I visited a dealer in handling equipment today. He sells and services machines for packing halls and wants a mobile jib hoist with a vacuum gripper, guided by hand. His customers' packers still lift cartons onto pallets themselves. He needs about 100 a year at a middle price. His fitters must be able to change wearing parts on site with hand tools.

**The work**
- Plain closed cartons, 400 x 300 mm on top, up to 50 kg, all shift long.
- Cartons lie 1.1 to 1.9 m from the column, over a sweep of 240 degrees. Their tops are 200 to 1,300 mm above the floor.
- Lifting speed is at least 40 m/min with the full load. The load follows one hand up and down.
- Released anywhere, loaded or empty, the arm stays where it was left.

**Safety**
- The gripper holds at least twice the carton's weight.
- An emergency stop or a power cut at full speed must neither drop the carton nor tip the machine. After a power cut the carton stays held for at least 10 minutes.
- It must not lift while it stands unsteadily.

**The site**
- Indoor halls, with floors that fall up to 10 mm per metre.
- It stands within 1.2 x 1.4 m, under beams at 2.8 m.
- It weighs at most 800 kg. It is pushed short distances by hand and carried by trucks whose forks are 120 x 40 mm and close to 176 mm between centres.
- Red five-pole 16 A sockets (IEC 60309) are everywhere, but few stations have compressed air. It runs on 230 V and draws at most 1,200 W.

We are a steel fabricator with a machine shop. At this volume there is no money for injection moulds or press tools, and only two fitters do the final assembly.

The designer's answer:

## What hangs on the rope

The carton is 50 kg. I allow 24 kg for gripper, swivel and rope end, so the rope carries 74 x 9.81 = 726 N. I set the reach at 2,100 mm.

- Moment at the slew joint: 726 x 2.1 = 1,525 N m, plus about 460 N m from the links, so 2.0 kN m.
- Worst case: the brake drops at full speed while lowering. I estimate 1,550 N in the rope for a moment, or 3.7 kN m at the slew joint.

## Layout: what was weighed

| Question | Alternative, at the brief's limits | Why it loses |
|---|---|---|
| Lift | Air cylinder, 50 mm bore, 1.1 m stroke | About 15 l of free air a lift at 6 bar, and few stations have air |
| Reaching 1.1 to 1.9 m | Straight jib, hoist on a trolley | A 33 kg hoist at 1.9 m adds 615 N m to the slew joint, and the operator must drag it along |
| Stability | No ballast, jacks at the edge of the 1.2 m | 319 kg x 9.81 x 0.56 / 1.34 = 1,310 N tips it, below the 1,550 N of a hard stop |
| Power cut | Brake alone | 74 kg at 0.79 m/s carries 23 J. If rope and jib give 10 mm, that is 2.3 kN on average, on top of the weight |

I choose a servo winch on a jib of two links, 1,100 and 1,000 mm, swung by hand. The hoist sits 382 mm behind the slew axis, where its weight helps. It lies across the link, so the rope leaves straight along it. Over the full stroke the rope wanders 25 mm along the drum, about 1° at the elbow.

## Keeping it on its feet

A slab of 940 x 840 x 38 mm adds 236 kg under the deck. Base, column and cabinet come to about 555 kg. Jacks stand 550 mm to each side, and at full reach the links and hoist nearly balance over them. Tipping takes 555 x 9.81 x 0.55 / 1.55 = 1,930 N. At 492 mm it would take 1,670 N, too close to the 1,550 N of a hard stop, so the lugs are 150 mm long. With the arm over a corner, one lug carries up to 3.7 kN m / 0.80 m = 4.6 kN, 97 mm out from the skirt: 4.6 kN x 97 mm / 3.17 cm³ = 141 MPa, in S235.

On its castors, 327 mm out, the same sum gives at most 1,000 N. The drive can pull 1,070 N. So four floor sensors block the lift until every corner is jacked up, with a tilt switch behind them.

## Column and links

- **Column:** 150 mm square tube, 6.5 wall. The worst case gives 3.7 kN m / 171 cm³ = 22 MPa. Stiffness sets the size: the rated load leans its top by 1 mrad, or 2 mm at the hook.
- **Slew joint:** a 60 mm spindle in two opposed taper roller bearings, 141 mm over their outer faces. Worst bending is 3.7 kN m / 21.2 cm³ = 175 MPa, in S355.
- **Inner link:** 120 x 100 x 5 tube. Where the stop pin passes through, about 3.6 kN m / 60 cm³ = 60 MPa.
- **Outer link:** 100 x 80 x 4 tube, carried in a fork.

Slew stops leave 268°. Someone leaning on the arm's end with 200 N puts 200 x 2.1 / 0.108 = 3.9 kN on a stop. The elbow folds 150° either way onto rubber buffers.

## An arm that stays put

Sprung friction pads press on the hubs with 1,200 N each. With friction of 0.3:

- Slew: one pad at 70 mm, 25 N m.
- Elbow: two pads at 47.5 mm, 34 N m.

The rope tries to straighten the elbow. It runs between two level sheaves on a carrier that swings to half the fold, which leaves an estimated 24 N m.

## The winch

| | Needed | Given |
|---|---|---|
| Drum torque | 726 N x 0.075 m = 54 N m | 2.39 x 30 x 0.94 = 67 N m continuous, limited to 80 at peak |
| Speed | 40 m/min | 100 rpm x 0.471 m = 47 m/min |
| Brake at the drum | 54 N m | 3.2 x 30 = 96 N m |
| Rope, 5 mm | 1,550 N | 16 kN |

The 30:1 reducer reaches 58 mm into the 150 mm drum, which shortens the hoist by as much. The rope lies in one grooved layer, with a ring guide to hold it there when slack.

## Stopping without dropping the carton

The stop button first ramps the rope to rest, then cuts torque. A power cut drops the brake at once. A spring in the rope's end anchor then gives way. It has 830 N of preload, above the rated pull, and 8.1 N/mm over 90 mm. The 23 J use about 63 mm of it, and brake delay adds to that.

The pad has 32 cells, 618 cm² in all. At 0.24 bar they hold 1,480 N. Each cell has a valve that shuts if the carton leaves it open. A buffer battery keeps the pump running.

## Pieces, materials, processes

| Family | Material | Process and what it asks |
|---|---|---|
| Deck, flanges, fork plates, cheeks | S235 | Laser-cut and welded; precise holes finished afterwards |
| Column, link tubes, fork web | S355 | Sawn; link ends milled to saddle the hubs |
| Slew and elbow hubs | S355 | Turned; bearing seats bored after welding |
| Slew spindle | S355 | Turned, then welded to its flange |
| Elbow pin, drum, axles | C45 | Turned |
| Hoist body | A356 | Sand-cast round one core; draft, even walls |
| Hoist end plates | 6061-T6 | Laser-cut, seats finished on the mill |
| Sheaves, rope bush, guides | acetal | Turned or milled |
| Hoist covers | ABS | Vacuum-formed, 3° draft |
| Gripper plate; hood | 6061-T6; DC01 | Milled; laser-cut and bent |
| Cabinet | DC01 | Laser-cut, bent, welded |
| Grip head, button case | PA12 | Printed, no mould |

Bought: motor, reducer, drive, bearings, castors, slip ring, load cell, pump, battery, valves and switchgear.

## Power to a turning hook

Conduit climbs the column and loops to the inner link, with slack for the slew. A second length sags under the elbow. A coiled cable round the rope feeds a slip ring, so the gripper turns endlessly. A short loop enters the tool near its tilt axis.

## Assembly and service

Base and column come first, then spindle, inner link, fork and outer link. The winch is built on its motor plate and slides into the body as one unit. Then the tool is hung, and the cabinet comes last. Two fitters can work on winch and gripper separately.

Four screws free the collar with the rope bush; the rope is then unclamped at the drum and drawn down out of the bush. The tip sheave comes out forwards once guard and axle are off. A new rope is led round the drum through a window under the end cover.

## Check against the brief

| Target | Verdict |
|---|---|
| 50 kg, all shift | Torque met: 54 of 67 N m continuous. Heat under the hoist's cover and the gripper's hood through a whole shift is to be tested |
| 1.1 to 1.9 m; 240° | Met: 0.55 to 2.10 m; 268° |
| Carton tops 200 to 1,300 mm | Met: the level pad reaches 1,466 mm, and the empty, slanted tool clears about 1,315. Uphill at 1.9 m a sloping floor takes 19 mm of that, so there the jacks must hold the base some 4 mm higher than drawn. Shelf and handlebar hang about 36 mm below the foam, so no carton as tall may stand on that side |
| 40 m/min | Met: 47 |
| Follows one hand | Sprung sensing grip; feel to be tested |
| Arm stays put | To be tested; loaded, it needs levelling within about 0.7° (slew at full reach 25 / 2,000 N m; folded elbow, after the rope's pull, 10 / 830 N m). The tilt switch opens only at 1.5°, so one that opens sooner must be chosen |
| Twice the weight | 3.0 times by area and vacuum where the carton covers the pad; leakage through card to be tested. Missed for a carton gripped far off its middle: 11 of the 32 cells hold 509 N, enough to lift 50 kg but not to hold twice that |
| Stop at full speed | To be tested where the carton covers the pad: an estimated 1,040 N on the carton against 1,480; 1,550 N in the rope against 1,930. Missed for a carton gripped far off its middle: 11 cells hold only 509 N, so 50 kg would drop |
| Held 10 minutes | To be tested: 2.5 Ah / 7.5 A = 20 minutes for the pump alone |
| No lifting while unsteady | Missed: floor sensors and tilt switch block it on its castors or out of level, but a jack left just clear of the floor may go unseen. Each jack needs a foot that stands still while its screw turns, with a switch that must feel weight before each carton is lifted. It must not block a lift under way, when the foot opposite the load goes light. The foot, its spring and the switch's cable are still to be worked out, and the load at which it closes is to be tested |
| Floors falling 10 mm/m | Met: 16 mm over the 1.6 m between opposite jacks; each screw can go 97 mm further down |
| 1.2 x 1.4 m; 2.8 m | Met: 1.18 x 1.24 m over the feet; about 2.52 m |
| 800 kg | Met by estimate: 670 to 690 kg |
| Pushed by hand | To be tested: with 2% rolling drag, 690 x 9.81 x 0.02 = 135 N on the level, and 68 N more up the floor's fall |
| Forks | Met: pockets 148 x 68 inside, 176 apart |
| Red five-pole socket; 230 V, 1,200 W | Plug met, with 230 V taken from one phase; about 950 W estimated for a steady lift, to be tested. Speeding up at the 80 N m limit takes 838 / 0.94 + 180 = 1,070 W before electrical losses, so the drive's ramp must be set to keep the peak within 1,200 W |
| Service with hand tools | Met for rope, bush and sheaves; the gripper's foam is a self-adhesive sheet that comes off with a scraper, as wet glue would have to set on site. Changing it there is to be tested |
| Middle price | Not costed: pieces, bought units and the two fitters' hours must still be worked out for 100 a year. No piece needs an injection mould or press tool |

Trade-offs I accept, but for what the feelers must cure:

- The margin against tipping in the hardest stop is only 25%.
- A load must cover five cells, so small cartons must be placed with care and weigh far less. Feelers in the pad must keep a carton from being lifted unless it covers enough cells to hold against the 1,040 N of a hard stop, 23 of the 32, and leave the empty gripper free to rise; this rules small cartons out. Where they fit among the cells, and how they switch, is still to be worked out.
- A carton side over 400 mm must lie across the pad.
- Near full fold the tool must be turned aside to clear the cabinet.
- The close fork pockets make it narrow to carry, so it travels low and folded. How far it may lean on the forks, and how sharply the truck may turn, must be worked out before release. Friction alone would not hold the fold: 200 N at the elbow puts 220 N m on the slew joint, against 25. So a screw locks each joint for the journey, with the inner link to the front and the elbow folded: M12 from below into the stop pin, M16 from the fork into the outer link. For work both are backed off and held by their nuts.
- The gripper's hood is thin sheet outside the load path. How hard it may be leaned on is to be tested.
- In the hoist casting, the rope port's 18 mm ring must feed a thicker bolt rib. So the mould has chills there, and first castings are checked for shrinkage.

The model that follows has neither the foot switches nor the feelers. Both must be in it before release.

design.py (build123d, millimetres) builds the pieces and their assembly, and ends with product, the parts list, where each made piece names the folder of its shop programs. Part 1 of 5:

FILE: design.py
"""Mobile intelligent hoist: a servo winch on a hand-swung folding jib, with a slanted vacuum gripper."""

from functools import cache
from math import asin, cos, degrees, pi, radians, sin, sqrt, tan

from build123d import *


# Sheet and plate in stock
T1, T15, T2, T3, T5, T6, T10, T13, T16, T19, T38 = 1.21, 1.52, 1.9, 3.42, 4.76, 6.35, 9.53, 12.7, 15.88, 19.05, 38.1
PITCH = {3: 0.5, 4: 0.7, 5: 0.8, 6: 1, 8: 1.25, 10: 1.5, 12: 1.75, 16: 2, 20: 2.5}
CLEAR = {3: 3.4, 4: 4.5, 5: 5.5, 6: 6.6, 8: 9, 10: 11, 12: 13.5, 16: 18, 20: 22}
FINE = 1.5  # pitch of glands, conduit fittings and friction screws
SNUG, LIGHT, TIGHT = 0.01, 0.02, 0.04  # interference on the diameter: a ball bearing's shaft (k5), its housing (N7) and dowels, roller bearings' cups
IN_PLASTIC = 0.2  # interference of a ball bearing in acetal, which still grips it 50 degrees warmer
SLIDING = 0.02  # play on the diameter under a taper roller cone (g6), which its nut moves and clamps


def grid(x, y):
    return [(i * x, j * y) for i in (-1, 1) for j in (-1, 1)]


def polar(r, *angles):
    return [(r * cos(radians(a)), r * sin(radians(a))) for a in angles]


# Axes
INNER_REACH, OUTER_REACH, LINK_Z, ROPE_Z, ELBOW_ROPE_Z = 1100, 1000, 2255, 2402, 2440
SLEW_POSE, ELBOW_POSE, FOLD = -27, -77, 150
STROKE, PAID_OUT, PAYLOAD = 1800, 120, 50

# Base
DECK_W, DECK_L, DECK_CLIP, DECK_Z = 1000, 1100, 55, 250
FRAME_H, FRAME_WALL, CROSS_L = 70, 4, 920  # cross tubes
UNDER_DECK = DECK_Z - T13
SILL = UNDER_DECK - FRAME_H
SKIRT_R, SKIRT_END = 6, 440
SLAB_W, SLAB_L = 940, 840
POCKET_W, POCKET_H, POCKET_WALL, POCKET_X = 160, 80, 6, 88
CASTOR_X, CASTOR_Y, WHEEL_D, WHEEL_W, TRAIL, CASTOR_PLATE = 327, 490, 125, 50, 40, 5
CASTOR_Z, LUG_Z, CASTOR_HOLES = SILL - T13, SILL - T16, grid(45, 40)
WHEEL_Z = WHEEL_D / 2 + 6  # the jacks hold the wheels 6 off the floor
FLOOR_SENSORS, FLOOR_SENSOR_HOLES, LOOM_HOLE, GROMMET_HOLE = grid(440, 370), [(0, -20), (0, 20)], 24, 16
JACK_X, JACK_Y, JACK_TOP, JACK_L, LUG_L, LUG_TURN, FOOT_H = 550, 582, 282, 280, 150, 45, 30
RAIL_D, RAIL_WALL, RAIL_R, RAIL_X, RAIL_Y, RAIL_TOP, RAIL_KNEE, RAIL_LEAN = 28, 3, 56, 455, 330, 1160, 1055, 88
CROSSBAR_D, CROSSBAR_WALL, CROSSBAR_Z, RAIL_HOLES = 25, 2, 995, [(0, -38), (0, 38)]
RAIL_SIDE = [(RAIL_Y, DECK_Z + T10), (RAIL_Y, RAIL_KNEE), (RAIL_Y + RAIL_LEAN, RAIL_TOP)]
RAIL_PATH = [(-RAIL_X, y, z) for y, z in RAIL_SIDE] + [(RAIL_X, y, z) for y, z in RAIL_SIDE[::-1]]

# Column
COLUMN, COLUMN_WALL, COLUMN_FOOT, COLUMN_TOP = 150, 6.5, DECK_Z + T19, 2110
FOOT_D, FOOT_R = 430, 180
FOOT_HOLES = polar(FOOT_R, *(a + b for a in (15, 45) for b in range(0, 360, 90)))
LEVEL_HOLES = polar(FOOT_R, *range(75, 360, 90))
GUSSET_W, GUSSET_H = 95, 195
RATING_W, RATING_H, RATING_Z, SPIRIT_W, SPIRIT_H, SPIRIT_T, SPIRIT_Z, SPIRIT_HOLES = 80, 66, 1710, 94, 42, 4, 743, [(-39, 0), (39, 0)]
COLUMN_CLIPS, PLUG_Z, PLUG_Y, PLUG_HOLES = (1250, 1600, 1860), 1000, -35, [(25, -30), (25, 30)]

# Slew joint
SLEW_D, SLEW_R, STOP_PIN_D, STOP_PIN_DROP = 250, 108, 24, 35
STOP_D, STOP_H, STOP_RING_D, STOP_RING_H = 26, 34, 36, 30
SLEW_HOLES, STOP_HOLES, SLEW_LOCK = polar(SLEW_R, 0, 180, 240, 300), polar(SLEW_R, 60, 120), polar(SLEW_R, 270)
SLEW_FACE = COLUMN_TOP + 2 * T19
HUB_D, HUB_Z, HUB_H, NECK_D, NECK_H = 140, 2166, 184, 120, 12
SLEW_BEARING, SLEW_SEAL, SLEW_LOW, SLEW_HIGH = (60, 95, 23), (75, 95, 10), 2182, 2323
NECK_BLEND, CONE_CORNER, NIPPLE_Z, NIPPLE_TURN, KEY_Z, KEY_TURNS = 5, 1.5, 2252, 32, 2331, (40, 140)
DRAG_L, DRAG_GAP, DRAG_PAD_L, DRAG_SPRING_L = 58, 4, 20, 21
DRAG_BLOCK_W, DRAG_BLOCK_H, DRAG_BLOCK_T, DRAG_RISE = 45, 42, 20, 26
BUFFER_D = BUFFER_H = 25
STOP_GAP = degrees(2 * asin((STOP_RING_D + STOP_PIN_D) / 4 / SLEW_R))

# Inner link and fork
LINK_H, LINK_W, LINK_WALL, LINK_END, TAIL_W, TAIL_END = 120, 100, 5, 730, 80, 217
SEAT_HOLES = [(y, z) for y in (-52, 52) for z in (-23, 45)]
FLANGE_W, FLANGE_H, FLANGE_HOLES = 166, 200, [(y, z) for y in (-68, 68) for z in (-52, 18, 52)]
FORK_GAP, FORK_W, FORK_ROOT = 150, 120, LINK_END + 2 * T16
FORK_TOP, BUFFER_Y = LINK_Z + FORK_GAP / 2 + T16, 40
BUFFER_FACE = INNER_REACH - (40 + (BUFFER_Y + BUFFER_D / 2) * cos(radians(180 - FOLD))) / sin(radians(180 - FOLD)) - BUFFER_H
TOP_FITTING, FEED_FITTING, RISER_FITTING, FITTING_Y, LINK_CLIP = 235, 300, 235, 22, 635

# Elbow, outer link and tip
KNUCKLE_D, KNUCKLE_H = 110, 142
ELBOW_BEARING, ELBOW_SEAL, ELBOW_SPAN = (40, 80, 19.75), (50, 80, 8), 60
PIN_HOLES, PIN_HEAD, SLEEVE_L, ELBOW_DRAG_HOLES = polar(32, 45, 135, 225, 315), 10, 35, polar(47.5, 120, 180)
ELBOW_LOCK_R, ELBOW_LOCK = 80, polar(80, -FOLD)  # under the outer link when it is folded
POST_D, CARRIER_D, CARRIER_HOLES = 25, 40, polar(28, 45, 135, 225, 315)
ARM_H, ARM_W, ARM_WALL, ARM_END, ARM_CLIP, ARM_FITTING = 100, 80, 4, 890, 300, 700
ARM_TOP, CHEEK_H = LINK_Z + ARM_H / 2, 116
ROPE_D, SHEAVE_R, SHEAVE_D, SHEAVE_W, SHEAVE_Y, SHEAVE_BEARING = 5, 45, 98, 30, 50, (15, 35, 11)
SHEAVE_GAP = ARM_W - 2 * T10
AXLE_SHOULDER = (SHEAVE_GAP - SHEAVE_BEARING[2]) / 2
TIP_PLAY = 0.6  # at each welded and painted cheek
GUARD_GAP, GUARD_T, GUARD_H, GUARD_SHOULDER, GUARD_TONGUE, GUARD_SCREWS = 1.5, 16, 66, 36, 36, (11, 26)
GUIDE_Z, TIE_Z = ELBOW_ROPE_Z - SHEAVE_GAP / 2 - T10, ROPE_Z - SHEAVE_R + SHEAVE_D / 2 + GUARD_GAP
GUARD_X, TIE_L, TIE_END = SHEAVE_D / 2 - SHEAVE_R + GUARD_GAP + GUARD_T / 2, 82, 22
COLLAR_H, COLLAR_RIM, COLLAR_HOLES = 46, 12, grid(38, 24)
BUSH_D, BUSH_L, BUSH_FLANGE, BUSH_FLANGE_T, BUSH_THROAT, BUSH_FLARE = 28, 32, 36, 4, 10, 80

# Hoist: x along the link, y up, z along the drum toward the motor
HOIST_W, HOIST_H, HOIST_CLIP, HOIST_L, HOIST_WALL, HOIST_PAD = 300, 310, 46, 88, 10, 152
HOIST_BOLTS, HOIST_DOWELS, CLAMP_LUGS = grid(115, 120), [(-50, -139), (30, 139)], [(-124, -45), (-124, 45), (114, -45)]
PORT_D, PORT_Y, PORT_END, PORT_CORE, PORT_BORE, PORT_DEPTH, EYE_X, INLET_X = 132, 83, 167, 96, 108, 26, -50, -40
PLATE_FACE = HOIST_L + T13
INSERT_T, CLAMP_WINDOW, HAND_WINDOW, HOIST_EARTH = 10, polar(88, 235), (32, 85), (-15, 132)
COVER_L, END_COVER_L, COVER_WALL, COVER_DRAFT, COVER_R, COVER_BEVEL, COVER_GAP = 227, 112, 2.5, 3, 8, 45, 0.6
COVER_HOLES = [(x, side) for x in (-75, 75) for side in (-1, 1)]
VENT_W, VENT_H, VENT_PITCH, VENT_ROWS = 9, 54, 19, (-37, 52)
SCOOP_W, SCOOP_L, SCOOP_RISE = 104, 105, 3
DRUM_R, DRUM_LIP, DRUM_PITCH, GROOVE_DEPTH, GROOVE_R, GROOVE_OPENING, ROPE_LEAVES = 75, 75.3, 6.5, ROPE_D / 2, 0.53 * ROPE_D, 50, -10
DRUM_END, DRUM_WEB, DRUM_RELIEF, DRUM_FLANGE, DRUM_TOP, DRUM_RIM = -30, -12, 26, 36, 46, 88
DRUM_HOLES, CLAMP_ANGLES, CLAMP_R, CLAMP_PITCH, ROPE_EYE = polar(25, *range(0, 360, 45)), (215, 245), 74, 16, 185
RATIO, REDUCER_PILOT, DRUM_BEARING, MOTOR_FACE, MOTOR_HOLES = 30, 90, (25, 47, 12), 135, polar(45, 45, 135, 225, 315)
REDUCER_HOLES = polar(53, *(a + b for a in (-15, 15) for b in range(0, 360, 90)))
ROD_X, ROD_Y = 25, -100
LIMIT_HOLES, LIMIT_FOOT, LIMIT_OUTLET, TANG = [(-48, 0), (48, 0)], 6, (0, -52, 48), 5
GUIDE_BORE, GUIDE_RIM, GUIDE_W, GUIDE_LEAD, GUIDE_MOUTH, GUIDE_PIN_L = 79, 94, 25, 7, (8, 66), 20
SLACK_AT, SLACK_HOLES, SLACK_T = (77, 97), [(-10, 0), (10, 20)], 20
DRIVE_X, RESISTOR_AT, CABLE_WAY, HOIST_BOARD_X = -102, (40, 108), (-45, 108), 102
DRIVE_HOLES, RESISTOR_HOLES = [(0, -88), (0, 88)], [(-46, 0), (46, 0)]
BOARD_W, BOARD_L, BOARD_T, BOARD_HOLES, SPACER_H = 64, 100, 1.6, grid(27, 45), 10
BOARD_PLUGS = {"supply": (25, 26), "link": (25, -1), "load cell": (25, -24), "outputs": (-25, 29), "inputs": (-25, 2), "grip": (-25, -24)}

# Swivel unit
COIL_R, COIL_D, COIL_TURNS = 51, 14, [15] * 17 + [26, 31, 42, 46, 49, 48]
SWIVEL_Z, SWIVEL_H, SWIVEL_SEAM, CELL_H, NOSE_H = 1608, 124, (84, 86), 40, 21
SWIVEL_BEARING, SWIVEL_SHOULDER, SPACER_L = (20, 42, 12), 46, 4
LOAD_CELL_D, LOAD_CELL_H, CELL_PILOT, CELL_ROOF, CELL_HOLES, STEM_HOLES, STEM_FLANGE = 46, 20, 12, 8, grid(12, 7), grid(8, 15), 6
SWIVEL_FLOOR, SLIP_RING_H, RING_TAB, COIL_ENTRY, SWIVEL_KEY_Z = 55, 44, (0, 29), (-26, 13), 13
SWIVEL_HOLES, NOSE_HOLES = polar(29, 45, 135, 225, 315), polar(39, 45, 135, 225, 315)
SPINDLE_TOP = SWIVEL_Z + SWIVEL_H + 2
COIL_Z = SPINDLE_TOP + T5 + COIL_D / 2
STEM_TOP, PIVOT_Z, STEM_D, EYE_D, EYE_BLEND, TONGUE = SWIVEL_Z - CELL_ROOF - LOAD_CELL_H, 1488, 22, 30, (16, 32), 14
HANGER_GAP, PIVOT_BUSH, TILT_PIN_D, TILT_PIN_R = TONGUE + 1, (12, 14, 12), 8, 44
SOCKET_TURN, SOCKET_Z, LOOP_Z, LOOP_TURN = -118, 64, 98, 20

# Rope anchor, inside the coil's stacked turns: z from the swivel spindle's top
ANCHOR_D, ANCHOR_WALL, ANCHOR_ROD, ANCHOR_STROKE = 76, 2, 20, 90
ANCHOR_FOOT, ANCHOR_SCREW_Z, ANCHOR_FLOOR, PISTON_Z, PISTON_T, PISTON_SEAT = 34, 43, 50, 55, 6, 25
ANCHOR_SPRING, ANCHOR_PRELOAD = (7, 70, 214), 102  # wire, outside, fitted length; how much longer it is when free: 830 N, and 8.1 N a mm from there
ANCHOR_ROOF = PISTON_Z + PISTON_T + ANCHOR_SPRING[2]
ANCHOR_SEAM, ANCHOR_TOP = ANCHOR_ROOF + 3, ANCHOR_ROOF + 26

# Gripper: x along the pad, z square to it
SLANT, PAD_L, PAD_W, FOAM_T, PIVOT_AT = 20, 352, 240, 6, (33, 132)
HOOD_H, HOOD_KNEE, HOOD_LOW, HOOD_R = 124, 10, 87, 2
HOOD_X = PAD_L / 2 + T15
HOOD_SLOPE = degrees(asin((HOOD_H - HOOD_LOW) / sqrt((HOOD_X - HOOD_KNEE) ** 2 + (HOOD_H - HOOD_LOW) ** 2)))
CELL_COLUMNS, CELL_ROWS, CELL_PITCH, CELL_WEB, CHANNEL_W, CHANNEL_H = 8, 4, (43, 59), 6, 14, 5
CELL_XS, CELL_YS = ([(k - (count - 1) / 2) * pitch for k in range(count)] for count, pitch in zip((CELL_COLUMNS, CELL_ROWS), CELL_PITCH))
CELL_VALVE_BORE, PORT_HOLE, PORT_RING, RING_SEAT = 2, 12, (13, 1.5), 1.15
HANGER_HOLES = [(x, 44) for x in (-25, 25)]
TIE_RODS, PANEL_HOLES, VALVE_HOLES = [(-4, 99), (166, 71)], [(4, 12), (166, 12)], [(-144 + x, 37 + z) for x, z in grid(9, 9)]
FAR_HOLE, STOP_AT, ALARM_AT, END_YS, END_Z = (-160, 12), (-135, 75), (-135, 37), (-80, 35), 10
BATTERY_SWITCH_AT, LOOP_ENTRY = (-75, 104), (40, 98)
VALVE_X, VALVE_YS, PUMP_X, PUMP_HOLES, TOOL_BOARD_AT = -144, (-100, -50), 118, grid(35, 18), (-72, -12)
TANK_AT, TANK_HOLES, BATTERY_AT, BATTERY_HOLES = (-21, 88), [(-101, 0), (-3, -40)], (14, -97), [(-53, 0), (53, 0)]
PUMP_VENTS, SENSOR_GLAND = [(PUMP_X + x, 50) for x in range(-30, 31, 12)], (75, 45)
HOOD_GLANDS, HOOD_GROMMET = [(-55, 20), (-160, 31)], (-22, -34)
GAUGE_AT = (78, -79)
BAR_D, BAR_WALL, BAR_R, BAR_Y, BAR_X, BAR_LOW, BAR_RISE, BAR_END = 16, 1.5, 28, 14 - PAD_W / 2, -312, 1194, -186, 1286
BLOCK_X, BLOCK_L, BLOCK_H, BLOCK_HOLES = -42, 40, 20, [(-10, 18), (10, 18)]
SHELF_Z, GRIP_X, GRIP_Y, POST, POST_WALL, GRIP_H, GRIP_TRAVEL, GRIP_POCKET = 1255, -292, 31, 25, 2, 116, 5, 22
POST_REACH, POST_TURN = 83, 25  # the post stands aside of the grip, with room for the fingers
POST_X, POST_Y = GRIP_X + POST_REACH * sin(radians(POST_TURN)), GRIP_Y + POST_REACH * cos(radians(POST_TURN))
SHIELD_W, SHIELD_HOLES = 85, [(0, 14), (0, GRIP_H - 14)]
HEAD_X, HEAD_H, HEAD_GLAND_X, HEAD_SCREW_Z, HEAD_HOLES, MAGNET_X = -282, 45, 4, 25, [(-21, 14), (21, -14)], 13
SENSOR_W, SENSOR_L, SENSOR_HOLES, SENSOR_PLUG = 26, 34, [(0, -12), (0, 12)], (-8, 0)
PENDANT_X, PENDANT_Y, PENDANT_W, PENDANT_H, CASE_H, LID_H, BUTTON_PITCH = -187, -38, 60, 122, 21, 26, 44
PENDANT_POSTS, PENDANT_FEET = grid(23, 54), (-10, 10)

# Cabinet: x right, y up, z out from the column
CABINET_Z, SHELL_W, SHELL_H, SHELL_D, SHELL_LIP = 1313, 282, 378, 170, 18
DOOR_W, DOOR_H, DOOR_FACE, DOOR_RIM = 300, 388, 175, 20
CABINET_HOLES, DIN_YS, DIN_X, HINGE_YS, HINGE_AT = grid(45, 165), (85, -85), 110, (-120, 120), (-154, 150)
DISPLAY_AT, LAMP_AT, ISOLATOR_AT, LOCK_AT = (-50, 115), (76, 113), (43, -4), (98, -3)
SHELL_EARTH, FRAME_EARTH, DOOR_EARTH, LOOM_ENTRY = (100, -140), (0, -140), (-20, 12), (52, -16)
FLOOR_GLANDS = {"mains": (-47, 85), "conduit": (3, 115), "signal": (58, 100)}

X, Y, Z = Vector(1, 0, 0), Vector(0, 1, 0), Vector(0, 0, 1)
CUT, ON_TOP, BELOW = Mode.SUBTRACT, (Align.CENTER, Align.CENTER, Align.MIN), (Align.CENTER, Align.CENTER, Align.MAX)


def at(x, y, z, out=Z, along=None):
    """A place whose z axis points along out."""
    return Location(Plane((x, y, z), x_dir=along or (Y if abs(Vector(out).X) > 0.99 else X - Vector(out) * Vector(out).X), z_dir=out))


INNER = Rot(0, 0, SLEW_POSE)
OUTER = INNER * Pos(INNER_REACH, 0, 0) * Rot(0, 0, ELBOW_POSE)
HOOK = OUTER * Pos(OUTER_REACH, 0, 0) * Rot(0, 0, 90)
HOIST = INNER * at(-TAIL_END - T13 - HOIST_PAD, 0, ROPE_Z - DRUM_R, -Y)
SLANTED = Pos(0, 0, PIVOT_Z) * Rot(0, -SLANT, 0) * Pos(-PIVOT_AT[0], 0, -PIVOT_AT[1])
PAD = HOOK * SLANTED
CABINET = at(0, -COLUMN / 2, CABINET_Z, -Y)
SEAT_YZ = [(z + LINK_Z - ROPE_Z + DRUM_R, y) for y, z in SEAT_HOLES]


def point(frame, x, y, z):
    return tuple((frame * Pos(x, y, z)).position)


def on_slope(x, y, lift=0):
    """A place on the hood's sloping top, x from the pad's middle."""
    return Pos(x, y, HOOD_H - (x - HOOD_KNEE) * tan(radians(HOOD_SLOPE))) * Rot(0, HOOD_SLOPE, 0) * Pos(0, 0, lift)


def down_slant(x, z, to_x):
    """The height at to_x of the line through (x, z) that runs with the pad."""
    return z + (to_x - x) * tan(radians(SLANT))


BAR_START = point(SLANTED, BLOCK_X + BLOCK_L / 2, BAR_Y, HOOD_H + BLOCK_H / 2)
BAR_PATH = [BAR_START, (BAR_X, BAR_Y, down_slant(BAR_START[0], BAR_START[2], BAR_X)), (BAR_X, BAR_Y, BAR_LOW),
            (BAR_RISE, BAR_Y, down_slant(BAR_X, BAR_LOW, BAR_RISE)), (BAR_RISE, BAR_Y, BAR_END)]


# ---------------------------------------------------------------- sketches and features

def section(*corners, blends=()):
    """The half section of a round piece from corners (r, z), or (r, z, chamfer); blends (r, z, radius) round some of them."""
    points = []
    for k, corner in enumerate(corners):
        here = Vector(corner[:2])
        beside = (corners[k - 1], corners[(k + 1) % len(corners)])
        points += [here + (Vector(other[:2]) - here).normalized() * corner[2] for other in beside] if len(corner) > 2 else [here]
    with BuildSketch(Plane.XZ) as sketch:
        Polygon(*points, align=None)
        for r, z, radius in blends:
            fillet(sketch.vertices().sort_by_distance((r, z))[0], radius)
    return sketch.sketch


def strip(plane, points, thickness, radius):
    """The section of a bent strip: points lie on one face, the metal lies to their left, radius is inside."""
    ways = [(Vector(b) - Vector(a)).normalized() for a, b in zip(points, points[1:])]
    left = [Vector(-way.Y, way.X) for way in ways]
    mitres = [left[0], *((a + b) / (1 + a.dot(b)) for a, b in zip(left, left[1:])), left[-1]]
    other = [Vector(p) + mitre * thickness for p, mitre in zip(points, mitres)]
    with BuildSketch(plane) as sketch:
        Polygon(*map(Vector, points), *other[::-1], align=None)
        for k in range(1, len(points) - 1):
            outer, inner = (points[k], other[k]) if ways[k - 1].cross(ways[k]).Z > 0 else (other[k], points[k])
            fillet(sketch.vertices().sort_by_distance(Vector(outer))[0], radius + thickness)
            fillet(sketch.vertices().sort_by_distance(Vector(inner))[0], radius)
    return sketch.sketch


def octagon(width, height, clip):
    x, y = width / 2, height / 2
    return [(x, clip - y), (x, y - clip), (x - clip, y), (clip - x, y), (-x, y - clip), (-x, clip - y), (clip - x, -y), (x - clip, -y)]


def outline(corners, radius=0, plane=Plane.XY):
    with BuildSketch(plane) as sketch:
        Polygon(*corners, align=None)
        if radius:
            fillet(sketch.vertices(), radius)
    return sketch.sketch


def rounded(width, height, radius, centre=(0, 0), plane=Plane.XY):
    return outline([(centre[0] + i * width / 2, centre[1] + j * height / 2) for i, j in ((-1, -1), (1, -1), (1, 1), (-1, 1))], radius, plane)


def box_section(width, height, wall, plane=Plane.XY):
    with BuildSketch(plane) as sketch:
        RectangleRounded(width, height, 1.5 * wall)
        RectangleRounded(width - 2 * wall, height - 2 * wall, 0.5 * wall, mode=CUT)
    return sketch.sketch


def hexagon(across_flats, z=0):
    with BuildSketch(Plane.XY.offset(z)) as sketch:
        RegularPolygon(across_flats / 2, 6, major_radius=False)
    return sketch.sketch


def level(points, z):
    return [Pos(x, y, z) for x, y in points]


def under(points, z):
    return [at(x, y, z, -Z) for x, y in points]


def lifted(places, height):
    return [place * Pos(0, 0, height) for place in places]


def moved(points, dx, dy=0):
    return [(x + dx, y + dy) for x, y in points]


def block(x0, x1, y0, y1, z0, z1, mode=Mode.ADD):
    with Locations(((x0 + x1) / 2, (y0 + y1) / 2, (z0 + z1) / 2)):
        Box(abs(x1 - x0), abs(y1 - y0), abs(z1 - z0), mode=mode)


def boss(d, places, height):
    with Locations(*places):
        Cylinder(d / 2, height, align=ON_TOP)


def drill(d, places, depth):
    with Locations(*places):
        Cylinder(d / 2, depth, align=BELOW, mode=CUT)


def tap(d, places, depth):
    """Blind tapped holes, drilled three pitches deeper than the thread."""
    drill(d, places, depth)
    drill(round(d - PITCH[d] + 0.01, 1), places, depth + 3 * PITCH[d])


def turned(*corners):
    with BuildPart() as part:
        revolve(section(*corners), Axis.Z)
    return part.part


def ring(bore, outside, height):
    return turned((bore / 2, 0), (outside / 2, 0), (outside / 2, height), (bore / 2, height))


def plate(sketch, thickness, *holes):
    """A flat piece on z = 0; holes are pairs of a diameter and its centres."""
    with BuildPart() as part:
        extrude(sketch, thickness)
        for d, centres in holes:
            drill(d, level(centres, thickness), thickness)
    return part.part


def disc(d):
    with BuildSketch() as sketch:
        Circle(d / 2)
    return sketch.sketch


def bent_tube(path, d, wall, radius):
    with BuildPart() as part:
        with BuildLine() as line:
            FilletPolyline(*path, radius=radius)
        with BuildSketch(Plane(path[0], z_dir=Vector(path[1]) - Vector(path[0]))):
            Circle(d / 2)
            Circle(d / 2 - wall, mode=CUT)
        sweep(path=line.line)
    return part.part


CENTRE = [(0, 0)]


# ---------------------------------------------------------------- base

def make_deck_plate():
    rail = [(side * RAIL_X + x, RAIL_Y + y) for side in (-1, 1) for x, y in RAIL_HOLES]
    return plate(outline(octagon(DECK_W, DECK_L, DECK_CLIP), SKIRT_R + T5), T13, (CLEAR[16], FOOT_HOLES), (10, rail), (LOOM_HOLE, CENTRE))


def make_end_skirt():
    x, y = DECK_W / 2, DECK_L / 2
    path = [(x, SKIRT_END), (x, y - DECK_CLIP), (x - DECK_CLIP, y), (DECK_CLIP - x, y), (-x, y - DECK_CLIP), (-x, SKIRT_END)]
    with BuildPart() as part:
        extrude(strip(Plane.XY, path, T5, SKIRT_R), FRAME_H)
    return part.part


def make_side_skirt():
    return plate(rounded(2 * SKIRT_END, FRAME_H, 0), T5)


FLOOR_SENSOR_SCREWS = [hole for sensor in FLOOR_SENSORS for hole in moved(FLOOR_SENSOR_HOLES, *sensor)]


def make_ballast_slab():
    rail = [(side * RAIL_X + x, RAIL_Y + y) for side in (-1, 1) for x, y in RAIL_HOLES]
    with BuildPart() as part:
        add(plate(rounded(SLAB_W, SLAB_L, 30), T38, (16, FOOT_HOLES), (14, rail), (LOOM_HOLE, CENTRE)))
        tap(4, under(FLOOR_SENSOR_SCREWS, 0), 9)
    return part.part


def make_cross_tube():
    with BuildPart() as part:
        extrude(box_section(FRAME_H, FRAME_H, FRAME_WALL, Plane.YZ), CROSS_L / 2, both=True)
    return part.part


def make_fork_pocket():
    with BuildPart() as part:
        extrude(box_section(POCKET_W, POCKET_H, POCKET_WALL, Plane.YZ), DECK_L / 2, both=True)
    return part.part


def make_castor_pad():
    return plate(rounded(120, 116, 6), T13, (10, CASTOR_HOLES))


def make_jack_lug():
    with BuildSketch() as lug:
        Polygon((-LUG_L, -42), (0, -30), (0, 30), (-LUG_L, 42), align=None)
        Circle(30)
        fillet(lug.vertices().group_by(Axis.X)[0], 6)
    return plate(lug.sketch, T16, (CLEAR[20], CENTRE))


def make_jack_foot():
    with BuildPart() as part:
        revolve(section((0, 0), (40, 0, 1), (40, 7), (17, FOOT_H - 4), (17, FOOT_H), (0, FOOT_H)), Axis.Z)
        drill(20, [(0, 0, FOOT_H)], FOOT_H)
    return part.part


def make_push_rail():
    return bent_tube(RAIL_PATH, RAIL_D, RAIL_WALL, RAIL_R)


def make_crossbar():
    with BuildPart() as part:
        with BuildSketch(Plane.YZ):
            Circle(CROSSBAR_D / 2)
            Circle(CROSSBAR_D / 2 - CROSSBAR_WALL, mode=CUT)
        extrude(amount=RAIL_X - 8, both=True)
        drill(RAIL_D, level([(-RAIL_X, 0), (RAIL_X, 0)], RAIL_D), 2 * RAIL_D)
    return part.part


def make_rail_foot():
    return plate(rounded(64, 108, 6), T10, (CLEAR[10], RAIL_HOLES), (10, CENTRE))


# ---------------------------------------------------------------- column and slew joint

RATING_HOLES = grid(RATING_W / 2 - 6, RATING_H / 2 - 6)
RATING_AT, SPIRIT_AT = (at(0, -COLUMN / 2, z, -Y) for z in (RATING_Z, SPIRIT_Z))
RATING_SCREWS, SPIRIT_SCREWS = [RATING_AT * place for place in level(RATING_HOLES, 0)], [SPIRIT_AT * place for place in level(SPIRIT_HOLES, 0)]
CLIP_REACH, CLIP_H = 20, 16
COLUMN_CLIP_AT = [at(COLUMN / 2, CLIP_REACH, z, X, -Y) for z in COLUMN_CLIPS]
PLUG_SCREWS = [at(-COLUMN / 2, y, PLUG_Z + z, -X) for y, z in PLUG_HOLES]


def make_column():
    with BuildPart() as part:
        extrude(box_section(COLUMN, COLUMN, COLUMN_WALL, Plane.XY.offset(COLUMN_FOOT)), COLUMN_TOP - COLUMN_FOOT)
        drill(6, [CABINET * place for place in level(CABINET_HOLES, 0)], COLUMN_WALL)
        drill(5, [*PLUG_SCREWS, CABINET * Pos(*FRAME_EARTH, 0)], COLUMN_WALL)
        drill(4, COLUMN_CLIP_AT + SPIRIT_SCREWS, COLUMN_WALL)
        drill(3, RATING_SCREWS, COLUMN_WALL)
        drill(LOOM_HOLE, [CABINET * Pos(*LOOM_ENTRY, 0)], COLUMN_WALL)
    return part.part


def make_foot_flange():
    return plate(disc(FOOT_D), T19, (CLEAR[16], FOOT_HOLES), (16, LEVEL_HOLES), (60, CENTRE))


def make_gusset():
    corners = [(22, 0), (GUSSET_W, 0), (GUSSET_W, 18), (44, 100), (26, GUSSET_H), (0, GUSSET_H), (0, 55)]
    with BuildSketch() as gusset:
        Polygon(*corners, align=None)
        fillet(gusset.vertices().sort_by_distance(corners[3])[0], 120)
    return plate(gusset.sketch, T10)


def make_rating_plate():
    return plate(rounded(RATING_W, RATING_H, 3), T1, (CLEAR[3], RATING_HOLES))


def make_slew_flange():
    with BuildPart() as part:
        revolve(section((SLEW_BEARING[0] / 2, 0, 1), (SLEW_D / 2, 0), (SLEW_D / 2, T19), (SLEW_BEARING[0] / 2, T19, 1)), Axis.Z)
        drill(CLEAR[12], level(SLEW_HOLES + STOP_HOLES + SLEW_LOCK, T19), T19)
    return part.part


SPINDLE_THREAD = (SLEW_HIGH - SLEW_FACE, SLEW_HIGH - SLEW_FACE + 15)


def waist(seat, low, high):
    """The corners that relieve a shaft between two cones' seats, with a lead-in to each."""
    return [(seat, low + 2), (seat - 1, low + 6), (seat - 1, high - 6), (seat, high - 2)]


def make_slew_spindle():
    """M60 x 2 for the bearing nut; the spigot centres both slew flanges; the wide neck is welded to the upper one all round, throat 7."""
    r, land, collar, (start, top) = SLEW_BEARING[0] / 2, SLEW_SEAL[0] / 2, SLEW_LOW - SLEW_FACE, SPINDLE_THREAD
    seat, width = r - SLIDING / 2, SLEW_BEARING[2]
    with BuildPart() as part:
        revolve(section((0, -T19 - 10), (r - 0.02, -T19 - 10, 1), (r - 0.02, 0), (NECK_D / 2, 0), (NECK_D / 2, NECK_H, 1), (land, NECK_H), (land, collar, 1), (seat, collar),
                        *waist(seat, collar + width, start - width), (seat, start - 5, 1), (r - 1.5, start - 5), (r - 1.5, start - 1), (r, start - 1), (r, top, 1.5), (0, top),
                        blends=[(land, NECK_H, NECK_BLEND), (seat, collar, CONE_CORNER)]), Axis.Z)
    return part.part


def make_stop_sleeve():
    return turned((CLEAR[12] / 2, 0), (STOP_D / 2, 0, 0.5), (STOP_D / 2, STOP_H, 0.5), (CLEAR[12] / 2, STOP_H))


def bearing_hub(outside, height, bearing, low, high):
    """The section of a hub with seats for two opposed taper roller bearings; the shoulders clear their cages."""
    seat, middle = (bearing[1] - TIGHT) / 2, bearing[1] / 2 - 5
    return section((seat, 0, 1), (outside / 2, 0, 1.5), (outside / 2, height, 1.5), (seat, height, 1), (seat, high - bearing[2]),
                   (middle, high - bearing[2]), (middle, low + bearing[2]), (seat, low + bearing[2]))


def make_stop_pin():
    """Welded into both walls of the inner link; for a journey the slew lock screw enters its lower end."""
    with BuildPart() as part:
        add(plate(disc(STOP_PIN_D), LINK_H + STOP_PIN_DROP))
        drill(CLEAR[12], under(CENTRE, 0), 18)
    return part.part


KEY_PORTS = [Rot(0, 0, turn) * at(HUB_D / 2, 0, KEY_Z - HUB_Z, X) for turn in KEY_TURNS]
SLEW_NIPPLE = Rot(0, 0, NIPPLE_TURN) * at(0, HUB_D / 2, NIPPLE_Z - HUB_Z, Y)


def make_slew_hub():
    """The bearing nut is set with an axial socket, and its grub screw locked through one of the two plugged ports. The band under the tubes is left bare for the friction pad."""
    with BuildPart() as part:
        revolve(bearing_hub(HUB_D, HUB_H, SLEW_BEARING, SLEW_LOW - HUB_Z, SLEW_HIGH - HUB_Z), Axis.Z)
        drill(8, [SLEW_NIPPLE, *KEY_PORTS], HUB_D / 2)
    return part.part


CAP_RING, CAP_GROOVE = (90, 2.5), (45.5, -5.7, -2.3)  # O-ring's bore and cord; its groove's floor and walls


def make_hub_cap():
    r, (floor, low, high) = SLEW_BEARING[1] / 2 - 0.15, CAP_GROOVE
    return turned((r - 5, -8), (r, -8, 1), (r, low), (floor, low), (floor, high), (r, high), (r, 0), (52, 0), (52, 13, 5), (0, 13), (0, 8), (r - 5, 8))


def make_friction_block():
    """Stands on the slew flange between the stops; M20 x 1.5 for the friction screw, whose pad bears on the hub's dry outside."""
    return plate(rounded(DRAG_BLOCK_W, DRAG_BLOCK_H, 0, (0, DRAG_RISE - DRAG_BLOCK_H / 2)), DRAG_BLOCK_T, (20, CENTRE))


def make_friction_screw():
    """Hollow, M20 x 1.5, with two spanner flats."""
    with BuildPart() as part:
        revolve(section((6.5, 0), (10, 0, 1.2), (10, DRAG_L, 1.2), (0, DRAG_L), (0, DRAG_PAD_L + DRAG_SPRING_L - DRAG_GAP),
                        (6.5, DRAG_PAD_L + DRAG_SPRING_L - DRAG_GAP)), Axis.Z)
        for side in (-1, 1):
            block(-12, 12, side * 6.5, side * 12, DRAG_L - 9, DRAG_L, CUT)
    return part.part


def make_friction_pad():
    return turned((0, 0), (6.4, 0, 0.5), (6.4, DRAG_PAD_L, 0.5), (0, DRAG_PAD_L))


# ---------------------------------------------------------------- links

def saddle_start(hub, width):
    return round(sqrt(hub ** 2 - width ** 2) / 2) + 2


def saddled_tube(width, height, wall, hub, end):
    """A box tube along x whose end is milled to lie against a hub on the z axis."""
    with BuildPart() as part:
        extrude(box_section(width, height, wall, Plane.YZ.offset(saddle_start(hub, width))), end - saddle_start(hub, width))
        drill(hub, [(0, 0, height)], 2 * height)
    return part.part


INNER_FITTINGS = [at(TOP_FITTING, -FITTING_Y, LINK_H / 2, Z, Vector(-1, -0.35, 0))] + under([(FEED_FITTING, -FITTING_Y), (RISER_FITTING, FITTING_Y)], -LINK_H / 2)
INNER_CLIP = at(LINK_CLIP, CLIP_REACH - FITTING_Y, -LINK_H / 2, -Z, -Y)
OUTER_FITTING, OUTER_CLIP = at(ARM_FITTING, 0, -ARM_H / 2, -Z, -X), at(ARM_CLIP, CLIP_REACH, -ARM_H / 2, -Z, -Y)


def make_inner_tube():
    with BuildPart() as part:
        add(saddled_tube(LINK_W, LINK_H, LINK_WALL, HUB_D, LINK_END))
        drill(20, INNER_FITTINGS, LINK_WALL)
        drill(STOP_PIN_D, [(SLEW_R, 0, LINK_H / 2)], LINK_H)
        drill(4, [INNER_CLIP], LINK_WALL)
    return part.part


def make_tail_tube():
    return saddled_tube(TAIL_W, LINK_H, LINK_WALL, HUB_D, TAIL_END)


def make_hoist_seat():
    return plate(rounded(132, 140, 6), T13, (CLEAR[10], SEAT_HOLES), (13, CENTRE))


def make_link_flange():
    return plate(rounded(FLANGE_W, FLANGE_H, 8), T16, (CLEAR[12], FLANGE_HOLES), (16, CENTRE))


def fork_plate(*holes):
    with BuildSketch() as fork:
        Rectangle(INNER_REACH - FORK_ROOT, FORK_W, align=(Align.MAX, Align.CENTER))
        Circle(FORK_W / 2)
    return plate(fork.sketch, T16, (ELBOW_SEAL[0], CENTRE), *holes)


def make_upper_fork_plate():
    return fork_plate((8, PIN_HOLES))


def make_lower_fork_plate():
    """M20 x 1.5 for the friction screws, whose pads bear on the hub's dry end face."""
    return fork_plate((20, ELBOW_DRAG_HOLES), (16, ELBOW_LOCK))


def make_fork_web():
    with BuildPart() as part:
        extrude(box_section(LINK_W - 20, FORK_GAP, LINK_WALL, Plane.YZ), BUFFER_FACE - T13 - FORK_ROOT)
    return part.part


def make_buffer_plate():
    return plate(rounded(FORK_W, FORK_GAP, 0), T13, (8, [(-BUFFER_Y, 0), (BUFFER_Y, 0)]))


def make_elbow_hub():
    with BuildPart() as part:
        revolve(bearing_hub(KNUCKLE_D, KNUCKLE_H, ELBOW_BEARING, KNUCKLE_H / 2 - ELBOW_SPAN, KNUCKLE_H / 2 + ELBOW_SPAN), Axis.Z)
        drill(8, [at(-KNUCKLE_D / 2, 0, KNUCKLE_H / 2 + NIPPLE_Z - LINK_Z, -X)], KNUCKLE_D / 2)
    return part.part


PIN_NUT = LINK_Z - ELBOW_SPAN - SLEEVE_L - FORK_TOP
PIN_THREAD = (PIN_NUT - 14, PIN_NUT + 3)
CARRIER_H = GUIDE_Z + T10 - FORK_TOP - PIN_HEAD
POST_GROOVE = PIN_HEAD + CARRIER_H + 0.3
SHAFT_GROOVE = (11.95, 1.3)  # DIN 471 25: floor radius and width


def make_elbow_pin():
    """M40 x 1.5 for the bearing nut; the sheave carrier swings on the post above the head, under a DIN 471 circlip."""
    r, land, shoulder, (tip, start) = ELBOW_BEARING[0] / 2, ELBOW_SEAL[0] / 2 - 0.02, LINK_Z + ELBOW_SPAN - FORK_TOP, PIN_THREAD
    seat, post, clip, (floor, width) = r - SLIDING / 2, POST_D / 2 - 0.04, POST_GROOVE, SHAFT_GROOVE
    with BuildPart() as part:
        revolve(section((0, tip), (r, tip, 1.2), (r, start), (r - 1.2, start), (r - 1.2, start + 4), (seat, start + 7),
                        *waist(seat, shoulder - 2 * ELBOW_SPAN + ELBOW_BEARING[2], shoulder - ELBOW_BEARING[2]), (seat, shoulder), (land, shoulder, 1),
                        (land, 0), (40, 0), (40, PIN_HEAD, 1), (post, PIN_HEAD), (post, clip), (floor, clip), (floor, clip + width), (post, clip + width),
                        (post, clip + 5, 1), (0, clip + 5)), Axis.Z)
        drill(CLEAR[8], level(PIN_HOLES, PIN_HEAD), PIN_HEAD)
    return part.part


def make_carrier_hub():
    """A long plain bearing: the rope swings the sheaves to half of the fold, and so pulls little on the elbow."""
    r, seat = CARRIER_D / 2 - 0.05, CARRIER_H - T10
    with BuildPart() as part:
        revolve(section((POST_D / 2, 0, 0.8), (r, 0, 0.5), (r, seat - 8), (35, seat - 8, 0.5), (35, seat), (r, seat), (r, CARRIER_H, 0.5), (POST_D / 2, CARRIER_H)), Axis.Z)
        drill(6, level(CARRIER_HOLES, seat), 8)
    return part.part


def make_elbow_sleeve():
    inside, outside = ELBOW_BEARING[0] / 2 + 0.05, ELBOW_SEAL[0] / 2 - 0.02
    return turned((inside, 0, 0.5), (outside, 0, 0.5), (outside, SLEEVE_L, 1), (inside, SLEEVE_L, 0.5))


AXLE_HOLES = [(0, -SHEAVE_Y), (0, SHEAVE_Y)]


def make_guide_plate():
    return plate(rounded(84, 2 * SHEAVE_Y + 32, 20), T10, (CARRIER_D + 0.6, CENTRE), (CLEAR[6], CARRIER_HOLES), (CLEAR[8], AXLE_HOLES))


def make_keeper_plate():
    return plate(rounded(32, 2 * SHEAVE_Y + 32, 12), T5, (CLEAR[8], AXLE_HOLES))


SHEAVE_GROOVE, CLIP_GROOVE = (SHEAVE_R + 0.5, 6), (18.5, 1.6)  # middle radius and width; DIN 472 35: floor radius and width


def make_sheave():
    r, half, seat, wide = SHEAVE_D / 2, SHEAVE_W / 2, (SHEAVE_BEARING[1] - IN_PLASTIC) / 2, SHEAVE_BEARING[2] / 2
    mouth = SHEAVE_BEARING[1] / 2 + 0.05
    with BuildPart() as part:
        revolve(section((seat - 2.5, -half), (r, -half, 1), (r, half, 1), (mouth, half, 0.4), (mouth, wide + CLIP_GROOVE[1]), (CLIP_GROOVE[0], wide + CLIP_GROOVE[1]),
                        (CLIP_GROOVE[0], wide), (seat, wide), (seat, -wide), (seat - 2.5, -wide)), Axis.Z)
        with BuildSketch(Plane.XZ):
            with Locations((SHEAVE_GROOVE[0] + 5, 0)):
                SlotCenterToCenter(10, SHEAVE_GROOVE[1])
        revolve(axis=Axis.Z, mode=CUT)
    return part.part


def make_sheave_axle():
    r = (SHEAVE_BEARING[0] + SNUG) / 2
    with BuildPart() as part:
        revolve(section((0, 0), (10, 0, 0.5), (10, AXLE_SHOULDER), (r, AXLE_SHOULDER), (r, SHEAVE_GAP, 0.8), (0, SHEAVE_GAP)), Axis.Z)
        tap(8, [at(0, 0, 0, -Z), at(0, 0, SHEAVE_GAP)], 19)
    return part.part


TIP_AXLE_L = ARM_W + 2 * TIP_PLAY


def make_tip_axle():
    """Slides through both cheeks, the spacers and the bearing; a washer is screwed onto each end."""
    r = (SHEAVE_BEARING[0] - SLIDING) / 2
    with BuildPart() as part:
        revolve(section((0, 0), (r, 0, 0.8), (r, TIP_AXLE_L, 0.8), (0, TIP_AXLE_L)), Axis.Z)
        tap(8, [at(0, 0, 0, -Z), at(0, 0, TIP_AXLE_L)], 17)
    return part.part


def make_sheave_spacer():
    r, length = SHEAVE_BEARING[0] / 2 + 0.05, AXLE_SHOULDER - TIP_PLAY
    return turned((r, 0), (10, 0, 0.3), (10, length, 0.3), (r, length))


def make_outer_tube():
    with BuildPart() as part:
        add(saddled_tube(ARM_W, ARM_H, ARM_WALL, KNUCKLE_D, ARM_END))
        drill(20, [OUTER_FITTING], ARM_WALL)
        drill(4, [OUTER_CLIP], ARM_WALL)
        drill(CLEAR[16], under([(ELBOW_LOCK_R, 0)], -ARM_H / 2), ARM_WALL)
    return part.part


END_GLAND_Z = -20


def make_end_cap():
    return plate(rounded(ARM_W, ARM_H, 1.5 * ARM_WALL), T5, (20, [(0, END_GLAND_Z)]))


def make_cheek():
    corners = [(-230, 0), (25, 0), (25, CHEEK_H), (-100, CHEEK_H), (-230, 30)]
    return plate(outline(corners, 3), T10, (SHEAVE_BEARING[0], [(-SHEAVE_R, ROPE_Z - SHEAVE_R - ARM_TOP)]), (5, [(GUARD_X, TIE_Z - drop - ARM_TOP) for drop in GUARD_SCREWS]))


def make_rope_guard():
    """Hangs on the tips of four screws before the tip sheave, under a third of the rope's diameter from its rim, as the tie plate lies over it: a slack rope stays in the groove."""
    wide = SHEAVE_GAP / 2 - TIP_PLAY
    half = [(wide, -TIP_PLAY), (wide, -GUARD_SHOULDER), (GUARD_TONGUE / 2, -GUARD_SHOULDER), (GUARD_TONGUE / 2, -GUARD_H)]
    with BuildPart() as part:
        extrude(outline([(-x, y) for x, y in half] + half[::-1], 5), GUARD_T)
        drill(5.2, [at(side * wide, -drop, GUARD_T / 2, X * side) for side in (-1, 1) for drop in GUARD_SCREWS], 12)
    return part.part


def make_tie_plate():
    return plate(rounded(TIE_L, SHEAVE_GAP, 0, (TIE_END - TIE_L / 2, 0)), T6)


def make_collar_plate():
    back = ARM_END + T5 - OUTER_REACH
    return plate(rounded(48 - back, ARM_W, 2, ((48 + back) / 2, 0)), T6, (20, CENTRE), (5, COLLAR_HOLES))


def make_tip_collar():
    rim, seat = COLLAR_H - COLLAR_RIM, COLLAR_H - BUSH_FLANGE_T
    with BuildPart() as part:
        revolve(section((35, 0, 1), (45, 0, 1.5), (50, rim), (54, rim, 1), (54, COLLAR_H, 2), (BUSH_FLANGE / 2, COLLAR_H, 0.5), (BUSH_FLANGE / 2, seat),
                        (BUSH_D / 2, seat, 0.5), (BUSH_D / 2, rim), (35, rim)), Axis.Z)
        drill(14, level(COLLAR_HOLES, rim), rim)
        drill(CLEAR[5], level(COLLAR_HOLES, COLLAR_H), COLLAR_RIM)
    return part.part


def make_rope_bush():
    """A wearing piece between collar and collar plate; its bell mouth leads the rope up to 20 degrees from plumb."""
    throat, body, flange, flare = BUSH_THROAT / 2, BUSH_D / 2 - 0.1, BUSH_FLANGE / 2 - 0.2, BUSH_L - BUSH_FLANGE_T
    mouth, top = throat + BUSH_FLARE - sqrt(BUSH_FLARE ** 2 - flare ** 2), BUSH_FLANGE_T - 0.1
    with BuildPart() as part:
        revolve(section((throat, -flare), (body, -flare, 1), (body, 0), (flange, 0), (flange, top, 0.5), (throat, top, 1.5)), Axis.Z)
        with BuildSketch(Plane.XZ):
            with BuildLine():
                TangentArc((throat, 0), (mouth, -flare), tangent=(0, -1))
                Polyline((mouth, -flare), (0, -flare), (0, 0), (throat, 0))
            make_face()
        revolve(axis=Axis.Z, mode=CUT)
    return part.part


# ---------------------------------------------------------------- hoist

def hoist_outline(inset, radius):
    return outline(octagon(HOIST_W - 2 * inset, HOIST_H - 2 * inset, HOIST_CLIP - inset * (2 - sqrt(2))), radius)


def hoist_room():
    """The section of the core: a thick wall behind the seat, and ribs for bolts and dowels."""
    with BuildSketch() as room:
        add(hoist_outline(HOIST_WALL, 0))
        with Locations((HOIST_W / 2, -65)):
            Rectangle(40, 130, mode=CUT)
        with Locations(*HOIST_BOLTS, *HOIST_DOWELS):
            Circle(12, mode=CUT)
        offset(amount=-5, kind=Kind.ARC)
        offset(amount=5, kind=Kind.ARC)
    return room.sketch

def hoist_core(reach):
    """What the core leaves hollow; three lugs stand in it, to clamp the casting by while it is machined."""
    with BuildPart() as part:
        extrude(hoist_room(), reach, both=True)
        with BuildSketch():
            for x, y in CLAMP_LUGS:
                with Locations((x * 1.1, y)):
                    SlotCenterToCenter(abs(x) / 5, 22)
        extrude(amount=4, both=True, mode=CUT)
        fillet(part.edges(Select.NEW), 3)
    return part.part


def hoist_skin(stock=0):
    """The casting's outside, with stock on both ends, the seat and the port."""
    with BuildPart() as part:
        for way in (1, -1):
            extrude(hoist_outline(0, 10), HOIST_L + stock, dir=(0, 0, way), taper=1)
        with BuildSketch(Plane.XZ):
            face = HOIST_PAD + stock
            Polygon((140, -66), (face, -65), (face + stock / 2, 0), (face, 65), (140, 66), align=None)
        extrude(amount=107)
        boss(PORT_D, [at(95, PORT_Y, 0, X)], PORT_END + 1.5 * stock - 95)
        mouth = [(PORT_END + stock * k, z) for k, z in ((1, -PORT_D / 2), (1.5, 0), (1, PORT_D / 2))]
        extrude(outline([*mouth, (190, PORT_D / 2), (190, -PORT_D / 2)], plane=Plane.XZ), HOIST_H, both=True, mode=CUT)
    return part.part


PORT_SCREW = at(PORT_END - PORT_DEPTH + INSERT_T / 2, PORT_Y + PORT_D / 2, 0, Y)


def make_hoist_body():
    with BuildPart() as part:
        add(hoist_skin())
        add(hoist_core(HOIST_L), mode=CUT)
        drill(CLEAR[6], level(CLAMP_LUGS, 4), 8)
        drill(PORT_CORE, [at(PORT_END, PORT_Y, 0, X)], 80)
        drill(PORT_BORE, [at(PORT_END, PORT_Y, 0, X)], PORT_DEPTH)
        for side in (-1, 1):
            tap(8, [at(x, y, side * HOIST_L, Z * side) for x, y in HOIST_BOLTS], 20)
            drill(6 - LIGHT, [at(x, y, side * HOIST_L, Z * side) for x, y in HOIST_DOWELS], 12)
        drill(10, [at(HOIST_PAD, y, z, X) for y, z in SEAT_YZ], 30)
        drill(10, [at(EYE_X, -HOIST_H / 2, 0, -Y)], 30)
        drill(20, [at(INLET_X, HOIST_H / 2, 0, Y)], HOIST_WALL)
        drill(5, [PORT_SCREW], (PORT_D - PORT_BORE) / 2 + 1)
    return part.part


RIM_INSET = HOIST_L * tan(radians(1))
PLATE_INSET = RIM_INSET + COVER_WALL + T13 * tan(radians(COVER_DRAFT)) + 0.05
ROD_HOLES = [(-ROD_X, ROD_Y), (ROD_X, ROD_Y)]
DRUM_SEAT, DOWEL_SLIP = DRUM_BEARING[1] - LIGHT, 6.03


def hoist_plate():
    """What both end plates share: bolts, dowels, a cable way, and M4 in the edge for the cover."""
    with BuildPart() as part:
        add(plate(hoist_outline(PLATE_INSET, 7), T13, (CLEAR[8], HOIST_BOLTS), (DOWEL_SLIP, HOIST_DOWELS), (26, [CABLE_WAY])))
        tap(4, [at(x, side * (HOIST_H / 2 - PLATE_INSET), T13 / 2, Y * side) for x, side in COVER_HOLES], 10)
    return part.part


def make_motor_plate():
    """The rope clamps are reached through the window, with the motor cover off."""
    with BuildPart() as part:
        add(hoist_plate())
        drill(REDUCER_PILOT, level(CENTRE, T13), T13)
        drill(48, level(CLAMP_WINDOW, T13), T13)
        drill(CLEAR[6], level(ROD_HOLES, T13), T13)
        drill(6, level(REDUCER_HOLES, T13), T13)
        drill(5, level(moved(DRIVE_HOLES, DRIVE_X) + moved(RESISTOR_HOLES, *RESISTOR_AT) + [HOIST_EARTH], T13), T13)
        drill(4, level(moved(SLACK_HOLES, *SLACK_AT), T13), T13)
        drill(3, level(moved(BOARD_HOLES, HOIST_BOARD_X), T13), T13)
    return part.part


def make_bearing_plate():
    """A new rope is fed in at the port and inched round the drum; a hand leads it through the window, with the end cover off."""
    with BuildPart() as part:
        add(hoist_plate())
        extrude(rounded(100, 70, 20, HAND_WINDOW), T13, mode=CUT)
        drill(DRUM_SEAT, level(CENTRE, T13), T13)
        drill(10.1, level(ROD_HOLES, T13), T13)
        drill(5, level(LIMIT_HOLES, T13), T13)
    return part.part


def rounded_hull(corners, radius):
    with BuildPart() as part:
        ConvexPolyhedron(corners, align=None)
        offset(amount=radius, kind=Kind.ARC)
    return part.part


@cache
def cover_form(length, inset, skirt=-COVER_GAP):
    """The faceted shape of a cover over the body's end at z = 0, inset from the outer skin; every crease is rounded. The long one has a raised scoop below, which lets air in."""
    lean, rim, top = tan(radians(COVER_DRAFT)), RIM_INSET + COVER_R / cos(radians(COVER_DRAFT)), length - COVER_R
    knee = length - COVER_BEVEL - 2
    rows = [(z, octagon(HOIST_W - 2 * side, HOIST_H - 2 * side, HOIST_CLIP - side * (2 - sqrt(2)))) for z in (-20, knee) for side in [rim + z * lean]]
    rows.append((top, octagon(244, 216, 34)))
    scoop = [(side * (SCOOP_W / 2 - z * lean), rim + z * lean - HOIST_H / 2 - rise, z) for side in (-1, 1) for z in (-20, SCOOP_L) for rise in (SCOOP_RISE, -20)]
    with BuildPart() as part:
        add(rounded_hull([(x, y, z) for z, corners in rows for x, y in corners], COVER_R - inset))
        if knee > SCOOP_L:
            add(rounded_hull(scoop, COVER_R - inset))
        split(bisect_by=Plane.XY.offset(-skirt))
    return part.part


COVER_SEAT = HOIST_H / 2 - RIM_INSET - (T13 / 2 - 3.8) * tan(radians(COVER_DRAFT))
COVER_SCREWS = [at(x, side * COVER_SEAT, T13 / 2, Y * side) for x, side in COVER_HOLES]
VENTS = [(y, 36 + k * VENT_PITCH) for y in VENT_ROWS for k in range(8)]


def cover(length):
    with BuildPart() as part:
        add(cover_form(length, 0))
        add(cover_form(length, COVER_WALL), mode=CUT)
        drill(5, COVER_SCREWS, 5)
    return part.part
